**Schlenk tube with valve: product brief**

**Who and why**
- Synthesis labs that handle air-sensitive samples.
- Users want one small vessel with its own valve, so that they can pump out air and let in inert gas without changing hoses.

**Use**
- Batches of 30 mL. With room for foaming, 45 mL must fit below any side opening.
- The valve must pump the vessel, fill it with gas, shut it off, and flush both hoses while the vessel stays shut.
- The lowest 80 mm stands in a bath, down to dry ice in acetone (-78 °C).
- Users have two hands free at the valve and grease ground joints as routine.

**Targets**
- Full vacuum, and inert gas at 0.4 bar above atmosphere.
- Gas path at least 2 mm clear throughout.
- Valve turns with no more than 200 N mm.
- Hoses are pushed on with up to 30 N.
- At most 180 mm high and 100 x 80 mm across, with everything that sticks out, for the drying oven's rack.
- At most 110 g empty, so that it can be weighed full and stoppered on a 200 g balance.

**Must fit**
- Padded clamps and bath collars for a 30 mm body.
- 19/38 standard-taper stoppers: 18.8 mm at the mouth, 38 mm long, 1:10 on the diameter.
- Size 19 joint clips, which hook under a rim 27.5 mm across.
- Rubber hose of 8 mm bore, for both vacuum and gas.

**Environment**
- Water, ethanol, acetone and THF inside.
- Taken apart for cleaning, then autoclaved at 121 °C.

**Business**
- 1,000 a year.
- Works cost no more than €45. No budget for dedicated moulds.

---

**What the brief fixes**

The body is 30 mm across, the mouth is a 19/38 taper and the hoses have 8 mm bore. The vacuum presses on the glass with 0.1 N/mm² from outside. It also draws the stopper in with 0.101 x π/4 x 18.8² = 28 N. Gas at 0.4 bar pushes the stopper out with about 11 N, so the clip is needed. I allow 7 MPa of tension in glass for lasting loads.

**One valve or two**

1. *One three-way stopcock on one arm.* The alternative is a simple stopcock for each hose, on opposite sides of the tube. With the vacuum barb's reach on each side, that is about 128 mm wide against a limit of 100, and it needs a second ground and lapped pair. One valve serves the cost aim.

2. *A T bore in the plug.* The barrel has three ports: the arm, the vacuum barb in line with it, and the gas barb at 90° to both. An L bore joins only ports at right angles, so it could fill the vessel and flush the hoses, but not pump the vessel out. The T joins every pair. Its price is one position that joins all three.

3. *2.5 mm passages in a size 15 cone.* The cone is 13.5 mm across at the ports. Midway between vacuum and gas, every hole is 45° from its nearest port, which leaves 2.8 mm of sealing land. Passages of 4 mm would leave only 1.2 mm. If the plug sinks 0.3 mm as grease thins, 2.2 mm of the passage still lines up. There is room behind it for about 1.2 mm, but the taper holds it: sinking 0.5 mm, which leaves 2 mm clear, takes 0.5 / 20 = 0.025 mm of grease and glass from each side. A plug that has sunk that far must be replaced by a new one, lapped in.

**Keeping liquid away from the grease**

4. *An arm rising at 50°.* Splashes drain back, and the valve seat is about 28 mm above the lower edge of the arm's mouth. A level arm at the same mouth would hold liquid. Its valve would be about 101 mm up, and a gas barb pointing down would reach 63 mm, inside the bath zone. Here the lowest barb tip stays above 100 mm.

5. *The stopcock's axis is 37 mm from the tube's.* The handle turns 27 mm forward of the tube's axis, and fingers reach behind it. Its sweep of 19.5 mm radius stays beside the tube, whose side is 22 mm away.

**Glass where it is needed**

6. *Borosilicate glass 3.3 for everything the sample touches.* It suits the solvents, the bath and the autoclave. With plug and barrel of one glass, the ground pair keeps its fit as it warms.

7. *A round bottom.* A flat one, 1.4 mm thick, would see about 0.75 x 0.101 x (13.6/1.4)² = 7.1 MPa at its edge under vacuum. The round one is in compression at about 0.5 MPa.

8. *A 1.4 mm wall below, 2.5 mm above.* The wall thickens between about 89 and 99 mm, to carry the arm and match the socket. A 2.5 mm wall throughout would add 18 g, giving 115 g, and leave under 44 mL below the arm. Both miss the brief. As drawn, 52 mL fit below the mouth.

9. *A 10 mm arm with a 5 mm bore.* It widens to 12 mm at the tube wall and is blended at R4. Steady hands matter here: 30 N on the gas barb acts 34 mm from the tube wall, so with no brace the root sees 30 x 34 / 164 mm³ = 6.2 MPa, not counting the blend. That is under my 7 MPa, but the blend's notch and the bending of the 2.5 mm tube wall still have to be worked in. A root of 10.6 mm would see 30 x 34 / 112 mm³ = 9.1 MPa, and a snapped arm cuts hands. The thicker root costs under 1 g.

**Holding the plug without jamming it**

10. *A spring between washer and nut.* A nut tightened straight against the barrel would load the taper with whatever the fingers gave, and go slack as the plug sank. Here the nut stops on a 45° shoulder of the plug's shank, with the spring shortened from 11 to 6 mm. At just under 2.9 N/mm that gives 14 N. Sinking 0.3 mm costs only 0.9 N.

11. *Turning effort.* On a 1:10 taper, 14 N along the axis makes about 280 N on the cone. With greased friction of 0.05 at 6.75 mm radius, that is 95 N mm, plus about 10 from the washer.

12. *The cone overruns its seat at both ends,* so that no ridge wears in. The barrel's small end is relieved for this, and the plug has just over 1 mm of room to sink.

13. *The handle lies along the through bore, and a pip marks the branch.* From level, clockwise seen from the front, 130° is vacuum, 40° is gas and 85° is shut. The handle looks alike after half a turn; the pip does not.

**Making 1,000 a year without moulds**

- **Tube:** 30 x 1.4 tubing on the glass lathe, with the bottom closed and the top gathered. The arm is sealed on by hand, which asks for gradual changes of wall.
- **Socket:** tooled hot over a mandrel, with a beaded rim. Its taper is diamond-ground after fusing, so it starts with grinding stock.
- **Barrel:** heavy tubing with three necks sealed on. Seat and washer face are ground after annealing.
- **Hose barbs:** ridges rolled hot over a pin, tips fire-polished. The crests must be round.
- **Plug:** tooled from rod, with the thread rolled hot and handle and pip fused on. The T is diamond-drilled, and the cone is ground and lapped into its own barrel.
- **Nut:** turned from PP rod, knurled and tapped. PP is kind to a glass thread.
- **Spring:** coiled from 1 mm stainless 304 wire, with the ends ground flat.
- **Bought:** a PTFE washer, 10.5 x 20 x 2 mm.

At each seam both tubes have the same bore and outside: 20/15 mm at the socket, 10/5 at the arm, 8/4 at the barbs.

**From flame to leak test**

1. Fuse the socket to the tube.
2. Fuse both barbs to the barrel.
3. Fuse the barrel to the arm in a jig, keeping heat off the tapers.
4. Anneal the whole vessel and check it for strain.
5. Grind both seats, lap in the plug and wash. Plug and barrel now stay together as a pair.
6. Grease the plug and push it in from the front.
7. From behind, add washer, spring and nut. The nut catches its thread before it touches the spring. Run it up to the shoulder.
8. Leak-test under vacuum.

**Check against the brief**

| Target | Verdict |
|---|---|
| 45 mL below side openings | Met: 52 mL |
| 80 mm in the bath | Met for room: the arm's blend starts at about 93 mm. Shock at -78 °C to be tested |
| Four valve functions | Met: 130° pumps, 40° fills, 85° shuts, 220° joins both hoses with the vessel shut |
| 2 mm clear path | Met with the plug lined up: 2.5 mm, or 2.2 with it sunk 0.3. Missed if it sinks more than 0.5, so a plug worn that far must be replaced |
| 200 N mm to turn | To be tested: about 105 running, 150 estimated at breakaway |
| Vacuum and 0.4 bar | Plain wall sees 0.101 x 15/1.4 = 1.1 MPa of compression under vacuum, and 0.04 x 13.6/1.4 = 0.4 MPa of tension from the gas, against my 7. Proof and leak tests to be done |
| 30 N on each hose | Met for a straight push. With the barrel held: about 1 MPa in the barb's groove. Not shown one-handed on the gas barb: 6.2 MPa at the arm's root, against my 7, leaves little for the notch |
| 180 x 100 x 80 mm | Met: 163 x 84 x 64 |
| 110 g | Estimated at 97 g; to be weighed |
| Clamp, stopper, clip, hoses | Met by size: 30 mm body, 19/38 taper, 27.5 mm rim, 8 mm barbs |
| Solvents and autoclave | Materials chosen for both; to be tested |
| €45 | Not costed: glasswork, grinding and lapping must be priced before release. One valve, a stock washer, a turned nut and no moulds serve it |

**Weak spots that stay open**

- The arm alone carries the valve. Pulling a hose off the gas barb with 30 N is estimated to put 6.2 MPa into its root, still to be tested. If the peak with notch and tube wall comes out above 7 MPa, the root must be made thicker. Stuck hoses must be cut off.
- Half a turn from the vacuum position, all three ports join and gas runs to the pump. Only the pip warns of it.
- No stop limits the plug; friction alone holds its angle. A stop that keeps the handle between 40° and 220° must be added: it bars the position that joins all three ports and leaves all four functions. It isn't in the model yet.

design.py (build123d, millimetres) builds the pieces and their assembly, and ends with product, the parts list, where each made piece names the folder of its shop programs. Its other words: bodies: what moves as one, the first standing still; joins: how the copies of a body hold; joints: a tree, each at 0 in the pose drawn; after: joints that move first; holds_by: the pair that keeps a setting, or hand, or load; stops: copies that meet at the end of a range; springs: their two ends; order: each copy with the way it comes from, and how far; show: about six seconds of the product at work; stands: false if it is held, hung or bolted down; comes_out: pulls right out; yearly: how many are made in a year; spec: the ratings, loads, sizes and flows of such a product; turn: leaves its place by turning.

FILE: design.py
from math import cos, radians, sin

from build123d import *


TAPER, LEAD_IN = 1 / 10, 0.5  # both ground seats; the taper is on the diameter

# Tube: the glass is gathered to a heavy wall where it carries the arm and the socket
TUBE_D, TUBE_H = 30, 125
SHOULDER_Z, SHOULDER_R, NECK_Z, NECK_R = 117, 10, 123.5, 3
ARM_D, ARM_ROOT_D, ARM_ANGLE, ARM_BLEND = 10, 13.2, 50, 4  # the flare ends inside the tube, and is 12 across at its wall
WALL, HEAVY_WALL, MOUTH_BLEND = 1.4, 2.5, 5  # 52 mL below the arm's mouth
GATHER_Z, GATHER_L, GATHER_R = 90, 8, 20

# Socket: standard taper 19/38
SOCKET_MOUTH, SOCKET_L = 18.8, 38
LIP_D, LIP_H, LIP_R = 25, 1.5, 0.9
RIM_D, RIM_H, RIM_R, RIM_FLANK = 27.5, 6, 2, 1

# Barrel: stopcock size 15; its z runs from the ports toward the handle
COCK_X, COCK_Z = 37, 130.5
SEAT_D, BARREL_WALL, FRONT_BEAD_D, BACK_BEAD_D = 15, 3, 23, 21.5
PORT_L, PORT_D, PORT_BLEND = 13.5, 8.6, 1
COLLAR_L, COLLAR_RUN, COLLAR_R = 11.5, 1.5, 3
BARB_ANGLES = (ARM_ANGLE, ARM_ANGLE - 90)  # vacuum, gas
BARREL_L, BEAD_L, BEAD_R, PASSAGE = 30, 4, 1.8, 2.5
RELIEF_L, RELIEF = 3, 0.5  # the seat's small end is relieved, so that the cone overruns it and wears no ridge

# Hose barb: 8 mm branch, for rubber hose of 8 bore
BARB_D, BARB_BORE, BARB_L = 8, 4, 25
CREST_D, GROOVE_D, TIP_D, CREST_R = 8.9, 7, 6.5, 0.6
NOSE_L, CREST_PITCH, CREST_BACK = 9, 4.5, 1.2

# Plug
HANDLE_L, HANDLE_D, HANDLE_END_D, HANDLE_SLOPE = 39, 10.5, 6.4, 14
HANDLE_Z, CONE_PROUD, CONE_SUNK, STEP_R, STEM_D, STEM_BLEND = 27, 2, 2, 0.6, 8.5, 1.5
PIP_D, PIP_Z, PIP_L, PIP_R, PIP_BLEND = 3, 19, 6.5, 1, 0.5  # marks the side of the T bore's branch
SHANK_D, SHANK_RUN, TAIL_L, UNDERCUT_D = 10, 1, 7.5, 6.7  # rounded, the undercut is level with the thread's root
TAIL_D, TAIL_PITCH, NUT_CORE_D = 8.5, 1.59, 7.6  # round glass thread 8-425, drawn midway between neck and cap

# Retainer: the nut locks on the shank's shoulder, and the spring draws the cone into its seat with 14 N
WASHER_D, WASHER_HOLE, WASHER_T = 20, 10.5, 2
SPRING_D, SPRING_WIRE, SPRING_COILS, SPRING_FREE, SPRING_L = 12.5, 1, 2, 11, 6
NUT_D, NUT_H, NUT_EDGE = 15, 8, 0.8

HEIGHT = TUBE_H + SOCKET_L
SOCKET_END = SOCKET_MOUTH - TAPER * SOCKET_L
NECK_D = SOCKET_END + 2 * HEAVY_WALL
FRONT, BACK = BARREL_L / 2, -BARREL_L / 2
CONE_FRONT, CONE_BACK = FRONT + CONE_PROUD, BACK + CONE_SUNK
WASHER_Z = BACK - WASHER_T
NUT_Z = WASHER_Z - SPRING_L
TAIL_END, NUT_SINK = NUT_Z - TAIL_L, (SHANK_D - TAIL_D) / 2
COCK = Plane((COCK_X, 0, COCK_Z), x_dir=(1, 0, 0), z_dir=(0, -1, 0))


def spoke(angle):
    """The barrel's plane that looks outward through a port."""
    return Plane((0, 0, 0), x_dir=(0, 0, 1), z_dir=(cos(radians(angle)), sin(radians(angle)), 0))


def seal(angle):
    """The end of that port's neck, in the product."""
    return Plane(COCK.location * spoke(angle).offset(PORT_L).location)


def seat_r(z):
    return (SEAT_D + TAPER * (z - FRONT)) / 2


def ground_bore(mouth, low, top):
    """A female taper with its lead-in."""
    return [((mouth - TAPER * (top - z)) / 2, z) for z in (low, top - LEAD_IN)] + [(mouth / 2 + LEAD_IN, top)]


def turn(profile, plane=Plane.XY, mode=Mode.ADD):
    """Revolves a profile about the plane's normal: (r, z) is a corner, (r, z, R) a rounded one, (r, z, rm, zm) an arc through (rm, zm)."""
    points = [(0, profile[0][1]), *profile, (0, profile[-1][1]), (0, profile[0][1])]
    with BuildSketch(Plane(plane.origin, x_dir=plane.x_dir, z_dir=-plane.y_dir), mode=Mode.PRIVATE) as half:
        with BuildLine():
            for a, b in zip(points, points[1:]):
                if len(b) == 4:
                    ThreePointArc(a[:2], b[2:], b[:2])
                elif a[:2] != b[:2]:
                    Line(a[:2], b[:2])
        make_face()
        for r, z, radius in (p for p in profile if len(p) == 3):
            fillet(half.vertices().sort_by_distance((r, z, 0))[0], radius)
    revolve(half.sketch, Axis(plane.origin, plane.z_dir), mode=mode)


def roots(part, select=Select.ALL):
    """The edges in which a branch meets a round body."""
    return part.edges(select).filter_by(GeomType.BSPLINE)


# Tube: round bottom, shoulder and a flared, blended side arm; the neck's bore is flush with the socket's
ARM = seal(ARM_ANGLE + 180)
ARM_L, ARM_BORE = (COCK_X - TUBE_D / 4) / cos(radians(ARM_ANGLE)) - PORT_L, ARM_D - 2 * HEAVY_WALL


def bottom(inset):
    r = TUBE_D / 2 - inset
    return [(0, inset), (r, TUBE_D / 2, r * sin(radians(45)), TUBE_D / 2 - r * cos(radians(45)))]


def shoulder(inset):
    r, neck, drop = TUBE_D / 2 - inset, NECK_D / 2 - inset, inset / 3
    return [(r, SHOULDER_Z - drop, SHOULDER_R - inset), (neck, NECK_Z - drop, NECK_R + inset), (neck, TUBE_H)]


TUBE_OUTER = [*bottom(0), *shoulder(0)]
TUBE_INNER = [*bottom(WALL), (TUBE_D / 2 - WALL, GATHER_Z, GATHER_R),
              (TUBE_D / 2 - HEAVY_WALL, GATHER_Z + GATHER_L, GATHER_R), *shoulder(HEAVY_WALL)]
ARM_OUTER = [(ARM_D / 2, 0), (ARM_ROOT_D / 2, ARM_L)]
ARM_INNER = [(ARM_BORE / 2, 0), (ARM_BORE / 2, ARM_L)]


def tube_form(body, arm, blend):
    with BuildPart(mode=Mode.PRIVATE) as form:
        turn(body, Plane.XY.rotated((0, 0, 180)))
        turn(arm, ARM)
        fillet(roots(form), blend)
    return form.part


def make_tube():
    with BuildPart() as tube:
        add(tube_form(TUBE_OUTER, ARM_OUTER, ARM_BLEND))
        add(tube_form(TUBE_INNER, ARM_INNER, MOUTH_BLEND), mode=Mode.SUBTRACT)
    return tube.part


# Socket: ground taper, a lip, and a bead for the joint clip
UNDER_RIM, UNDER_LIP = SOCKET_L - RIM_H, SOCKET_L - LIP_H
SOCKET_OUTER = [(NECK_D / 2, 0), ((NECK_D + TAPER * UNDER_RIM) / 2, UNDER_RIM, LIP_R),
                (RIM_D / 2, UNDER_RIM + RIM_FLANK, RIM_R), (RIM_D / 2, UNDER_LIP - RIM_FLANK, RIM_R),
                (LIP_D / 2, UNDER_LIP, LIP_R), (LIP_D / 2, SOCKET_L, LIP_R), (SOCKET_MOUTH / 2, SOCKET_L)]
SOCKET_BORE = ground_bore(SOCKET_MOUTH, 0, SOCKET_L)


def make_socket():
    with BuildPart() as socket:
        turn(SOCKET_OUTER)
        turn(SOCKET_BORE, mode=Mode.SUBTRACT)
    return socket.part


# Barrel: ground taper, a bead at each end, three necks in a T
WAIST = FRONT - BEAD_L - 1
BARREL_OUTER = [(seat_r(BACK), BACK), (BACK_BEAD_D / 2, BACK, BEAD_R), (BACK_BEAD_D / 2, BACK + BEAD_L, BEAD_R),
                *[(seat_r(z) + BARREL_WALL, z, PORT_BLEND) for z in (-WAIST, WAIST)],
                (FRONT_BEAD_D / 2, FRONT - BEAD_L, BEAD_R), (FRONT_BEAD_D / 2, FRONT, BEAD_R), (seat_r(FRONT), FRONT)]
SEAT_END = BACK + RELIEF_L
BARREL_BORE = [(seat_r(SEAT_END) + RELIEF, BACK), *ground_bore(SEAT_D, SEAT_END, FRONT)]
# Each neck ends at the sizes of the tube that is fused to it; a barb's collar runs out smoothly before the seam
BARB_NECK = [(PORT_D / 2, seat_r(0)), (PORT_D / 2, COLLAR_L, COLLAR_R),
             (BARB_D / 2, COLLAR_L + COLLAR_RUN, COLLAR_R), (BARB_D / 2, PORT_L)]
ARM_NECK = [(ARM_D / 2, seat_r(0)), (ARM_D / 2, PORT_L)]
NECKS = [*[(angle, BARB_NECK, BARB_BORE) for angle in BARB_ANGLES], (ARM_ANGLE + 180, ARM_NECK, ARM_BORE)]


def port_profile(bore):
    return [(PASSAGE / 2, seat_r(0) - 1), (PASSAGE / 2, seat_r(0) + BARREL_WALL), (bore / 2, PORT_L)]


def make_barrel():
    with BuildPart() as barrel:
        turn(BARREL_OUTER, Plane.XY.rotated((0, 0, ARM_ANGLE + 90)))
        for angle, neck, _ in NECKS:
            turn(neck, spoke(angle))
        fillet(roots(barrel), PORT_BLEND)
        turn(BARREL_BORE, mode=Mode.SUBTRACT)
        for angle, _, bore in NECKS:
            turn(port_profile(bore), spoke(angle), Mode.SUBTRACT)
    return barrel.part


# Hose barb: a short ridge and a long nose, each behind a groove
CRESTS = (BARB_L - NOSE_L - CREST_PITCH, BARB_L - NOSE_L)
BARB_OUTER = [(BARB_D / 2, 0), (BARB_D / 2, CRESTS[0] - 2 * CREST_BACK, CREST_R),
              *[point for z in CRESTS for point in ((GROOVE_D / 2, z - CREST_BACK, CREST_R), (CREST_D / 2, z, CREST_R))],
              (TIP_D / 2, BARB_L, CREST_R), (BARB_BORE / 2, BARB_L)]


def make_hose_barb():
    with BuildPart() as barb:
        turn(BARB_OUTER)
        Hole(BARB_BORE / 2)
        fillet(barb.edges(Select.LAST).filter_by(GeomType.CIRCLE).sort_by(Axis.Z)[-1], CREST_R)
    return barb.part


# Plug: threaded tail, shank with a 45 degree shoulder, ground cone, stem with a pip, and spindle handle
HANDLE = Plane((0, 0, HANDLE_Z), x_dir=(0, 0, 1), z_dir=(1, 0, 0))
PIP = Plane((0, 0, PIP_Z), x_dir=(0, 0, 1), z_dir=(0, -1, 0))
PIP_OUTER = [(PIP_D / 2, 0), (PIP_D / 2, PIP_L, PIP_R), (0, PIP_L)]
UNDERCUT_Z = NUT_Z - (SHANK_D - UNDERCUT_D) / 2
THREAD_END = UNDERCUT_Z - (TAIL_D - UNDERCUT_D) / 2


def plug_profile(stock=0):
    return [(0, TAIL_END), (TAIL_D / 2, TAIL_END, STEP_R), (TAIL_D / 2, THREAD_END, STEP_R), (UNDERCUT_D / 2, UNDERCUT_Z, STEP_R),
            (SHANK_D / 2, NUT_Z, STEP_R), (SHANK_D / 2, CONE_BACK - SHANK_RUN, STEM_BLEND),
            (seat_r(CONE_BACK) + stock, CONE_BACK, STEP_R), (seat_r(CONE_FRONT) + stock, CONE_FRONT, STEM_BLEND),
            (STEM_D / 2, CONE_FRONT + CONE_PROUD, STEM_BLEND), (STEM_D / 2, HANDLE_Z), (0, HANDLE_Z)]


def handle_profile():
    r = HANDLE_END_D / 2
    (side, end), (dome_r, dome_z) = [(r * cos(radians(a)), HANDLE_L / 2 - r + r * sin(radians(a))) for a in (HANDLE_SLOPE, 45)]
    return [(0, -HANDLE_L / 2), (side, -end, dome_r, -dome_z), (side, end, HANDLE_D / 2, 0), (0, HANDLE_L / 2, dome_r, dome_z)]


def make_plug():
    with BuildPart() as plug:
        turn(plug_profile())
        turn(handle_profile(), HANDLE)
        fillet(roots(plug), STEM_BLEND)
        turn(PIP_OUTER, PIP)
        fillet(roots(plug, Select.NEW), PIP_BLEND)
        # T bore, its through hole along the handle and its branch on the pip's side
        with BuildSketch(Plane.YZ):
            Circle(PASSAGE / 2)
        extrude(amount=SEAT_D, both=True, mode=Mode.SUBTRACT)
        with BuildSketch(Plane.XZ):
            Circle(PASSAGE / 2)
        extrude(amount=SEAT_D, mode=Mode.SUBTRACT)
    return plug.part


def make_washer():
    with BuildPart() as washer:
        with BuildSketch():
            Circle(WASHER_D / 2)
            Circle(WASHER_HOLE / 2, mode=Mode.SUBTRACT)
        extrude(amount=WASHER_T)
    return washer.part


def make_spring():
    with BuildPart() as spring:
        with BuildSketch():
            Circle(SPRING_D / 2)
            Circle(SPRING_D / 2 - SPRING_WIRE, mode=Mode.SUBTRACT)
        extrude(amount=SPRING_L)
    return spring.part


# Nut: knurled, and countersunk on both faces, so that it seats on the shoulder either way round
def make_nut():
    with BuildPart() as nut:
        with BuildSketch():
            Circle(NUT_D / 2)
        extrude(amount=NUT_H)
        chamfer(nut.edges().filter_by(GeomType.CIRCLE), NUT_EDGE)
        Hole(TAIL_D / 2)
        chamfer(nut.edges(Select.LAST).filter_by(GeomType.CIRCLE), NUT_SINK)
    return nut.part


if __name__ == "__main__":
    hose_barb = make_hose_barb()
    assembly = Compound(children=[
        Location() * make_tube(),  # Tube-1
        Pos(0, 0, TUBE_H) * make_socket(),  # Socket-1
        COCK.location * make_barrel(),  # Barrel-1
        *[seal(angle).location * hose_barb for angle in BARB_ANGLES],  # Hose barb
        COCK.location * make_plug(),  # Plug-1
        COCK.offset(WASHER_Z).location * make_washer(),  # Washer-1
        COCK.offset(NUT_Z).location * make_spring(),  # Spring-1
        COCK.offset(NUT_Z).reverse().location * make_nut(),  # Nut-1
    ])

GLASS, GAS_BAR, HOSE_N = "borosilicate glass 3.3", 0.4, 30
VESSEL = ["Tube-1", "Socket-1", "Barrel-1", "Hose barb-1", "Hose barb-2"]
TAIL_THREAD = {"male": True, "d": TAIL_D, "pitch": TAIL_PITCH, "from": [0, 0, TAIL_END], "to": [0, 0, THREAD_END]}
NUT_THREAD = {"male": False, "d": TAIL_D, "pitch": TAIL_PITCH, "from": [0, 0, 0], "to": [0, 0, NUT_H]}
NUT_TOUCH, NUT_OFF = (round(360 * travel / TAIL_PITCH) for travel in (SPRING_FREE - SPRING_L, TAIL_L))
PLUG_OUT = FRONT - TAIL_END + 4
VACUUM, GAS = ARM_ANGLE - 180, ARM_ANGLE - 90  # plug angles that join the tube to each barb
SHUT = (VACUUM + GAS) / 2  # midway, where the sealing lands are widest

ON_PLUG = {"grip": "Plug-1", "at": COCK.offset(HANDLE_Z).origin, "hold": "Barrel-1",
           "by": [["Plug-1", "Barrel-1"], "grease"]}
ON_NUT = {"joint": "nut", "grip": "Nut-1", "at": COCK.from_local_coords((NUT_D / 2, 0, NUT_Z - NUT_H / 2)), "hold": "Plug-1",
          "by": ["Spring-1", ["Nut-1", "Plug-1"]]}
ON_STOPPER = {"mate": "NS 19/38 cone", "grip": "Socket-1", "at": [0, 0, HEIGHT], "hold": "Tube-1", "by": ["grease"]}


def act(name, curve, **words):
    return {"act": name, "from": curve[0][0], "to": curve[-1][0], "curve": curve, "source": "worked", **words}


def turn_plug(name, start, end):
    """The greased taper breaks away, then runs at an even torque."""
    curve = [[start + (end - start) * share, torque] for share, torque in ((0, 0), (0.03, 150), (0.1, 105), (1, 105))]
    return act(name, curve, joint="turn", **{**ON_PLUG, "by": [*ON_PLUG["by"], ["Washer-1", "Barrel-1"], "Spring-1"]})


product = {
    "name": "Schlenk tube with three-way stopcock, 50 mL",
    "yearly": 1000,
    "pieces": {
        "Tube": {"folder": "tube", "material": GLASS, "finish": "clear"},
        "Socket": {"folder": "socket", "material": GLASS, "finish": "clear", "inside": "frosted white"},
        "Barrel": {"folder": "barrel", "material": GLASS, "finish": "clear", "inside": "frosted white"},  # its ports are clear
        "Hose barb": {"folder": "hose_barb", "material": GLASS, "finish": "clear"},
        "Plug": {"folder": "plug", "material": GLASS, "finish": "clear", "threads": [TAIL_THREAD]},  # its cone is frosted
        "Washer": {"bought": f"ptfe washer M{SHANK_D}, {WASHER_HOLE} x {WASHER_D} x {WASHER_T}", "material": "PTFE",
                   "finish": "white plastic", "grams": 1},
        "Spring": {"folder": "spring", "material": "stainless steel 304", "finish": "stainless steel"},
        "Nut": {"folder": "nut", "material": "PP", "finish": "white plastic", "threads": [NUT_THREAD]},
    },
    "bodies": {"vessel": VESSEL, "washer": ["Washer-1", "Spring-1"], "plug": ["Plug-1"], "nut": ["Nut-1"]},
    # Butt seals, fused in the flame. The vessel is then annealed as one before its seats are ground; each piece lists that anneal
    "joins": [["Socket-1", "Tube-1", "weld"], ["Barrel-1", "Tube-1", "weld"],
              ["Hose barb-1", "Barrel-1", "weld"], ["Hose barb-2", "Barrel-1", "weld"]],
    "joints": [
        {"name": "turn", "type": "hinge", "on": "vessel", "moves": "washer", "at": COCK.origin, "axis": COCK.z_dir,
         "holds_by": ["Plug-1", "Barrel-1"]},
        {"name": "draw", "type": "slide", "on": "washer", "moves": "plug", "at": COCK.origin, "axis": COCK.z_dir,
         "range": [0, PLUG_OUT], "comes_out": True, "after": {"nut": NUT_OFF}},
        {"name": "nut", "type": "screw", "on": "plug", "moves": "nut", "at": COCK.origin, "axis": -COCK.z_dir,
         "pitch": TAIL_PITCH, "range": [0, NUT_OFF], "comes_out": True, "holds_by": ["Nut-1", "Plug-1"]},
    ],
    "stops": [{"joint": "draw", "at": 0, "between": ["Plug-1", "Barrel-1"]}, {"joint": "nut", "at": 0, "between": ["Nut-1", "Plug-1"]}],
    "springs": [{"copy": "Spring-1", "from": ["washer", COCK.offset(WASHER_Z).origin], "to": ["nut", COCK.offset(NUT_Z).origin]}],
    "order": [
        {"put": ["Tube-1"]},
        {"put": ["Socket-1"], "from": [0, 0, 1], "travel": 20},
        {"group": "stopcock", "steps": [
            {"put": ["Barrel-1"]},
            *[{"put": [f"Hose barb-{k}"], "from": seal(angle).z_dir, "travel": 20} for k, angle in enumerate(BARB_ANGLES, 1)]]},
        {"put": ["@stopcock"], "from": -ARM.z_dir, "travel": 20},
        # The plug is lapped in and greased; the film, which makes the seal, is not drawn
        {"put": ["Plug-1"], "from": COCK.z_dir, "travel": PLUG_OUT},
        *[{"put": [copy], "from": -COCK.z_dir, "travel": BACK - TAIL_END + 2} for copy in ("Washer-1", "Spring-1", "Nut-1")],
    ],
    "show": [{"move": {"turn": angle}, "seconds": 1.2} for angle in (VACUUM, GAS, VACUUM, GAS, SHUT)],
    "stands": False,
    "spec": {
        "size": [83.5, 63.5, HEIGHT], "grams": 97, "bar": GAS_BAR,
        "range_c": [-80, 121],  # only the tube goes into a cold bath, and the tapers are autoclaved apart
        "mates": [["Socket-1", "NS 19/38 socket"]],
        "wetted": [*VESSEL, "Plug-1"], "meets": ["water", "ethanol", "acetone", "THF", "autoclave"],
        "loads": [{"in": "Tube-1", "bar": GAS_BAR},
                  *[{"on": f"Hose barb-{k}", "newtons": HOSE_N, "way": -seal(angle).z_dir, "at": seal(angle).offset(BARB_L).origin}
                    for k, angle in enumerate(BARB_ANGLES, 1)]],
        # The vacuum's 1 bar presses from outside
        "flows": [{"of": medium, "bar": bar, "in": seal(angle).offset(BARB_L - 1).origin, "out": [0, 0, HEIGHT - 1],
                   "open": {"turn": setting}, "shut": {"turn": SHUT}, "bore": PASSAGE}
                  for medium, bar, angle, setting in zip(("vacuum", "nitrogen"), (1, GAS_BAR), BARB_ANGLES, (VACUUM, GAS))],
        "acts": [
            act("seat greased plug", [[PLUG_OUT, 0], [2, 0.5], [0.5, 3], [0, 10]], joint="draw", **ON_PLUG),
            act("tighten retainer nut", [[NUT_OFF, 2], [NUT_TOUCH, 3], [15, 40], [0, 120]], **ON_NUT),
            act("lift", [[0, 0], [1, 1], [100, 1]], mate="stand clamp", grip="Tube-1", at=[0, 0, TUBE_H / 2], by=["weight"]),
            act("ground joint in", [[SOCKET_L, 0], [2, 0.5], [0.5, 4], [0, 15]], **ON_STOPPER),
            act("hose on barb", [[0, 0], [5.5, 0.5], [NOSE_L, 10], [NOSE_L + CREST_BACK, 11], [NOSE_L + CREST_PITCH, 19], [15, 20]],
                mate="hose 8 mm", grip="Hose barb-1", at=seal(ARM_ANGLE).offset(BARB_L).origin, hold="Barrel-1",
                by=["rubber hose stretched over the crests"]),
            turn_plug("turn stopcock to vacuum", 0, VACUUM),
            turn_plug("turn stopcock to gas", VACUUM, GAS),
            turn_plug("shut stopcock", GAS, SHUT),
            act("ground joint out", [[0, 20], [0.5, 4], [2, 0.5], [SOCKET_L, 0.2]], **ON_STOPPER),
            act("undo retainer nut", [[0, 90], [15, 33], [NUT_TOUCH, 3], [NUT_OFF, 2]], **ON_NUT),
            act("draw plug for cleaning", [[0, 15], [0.5, 3], [2, 0.5], [PLUG_OUT, 0]], joint="draw", **ON_PLUG),
        ],
    },
}
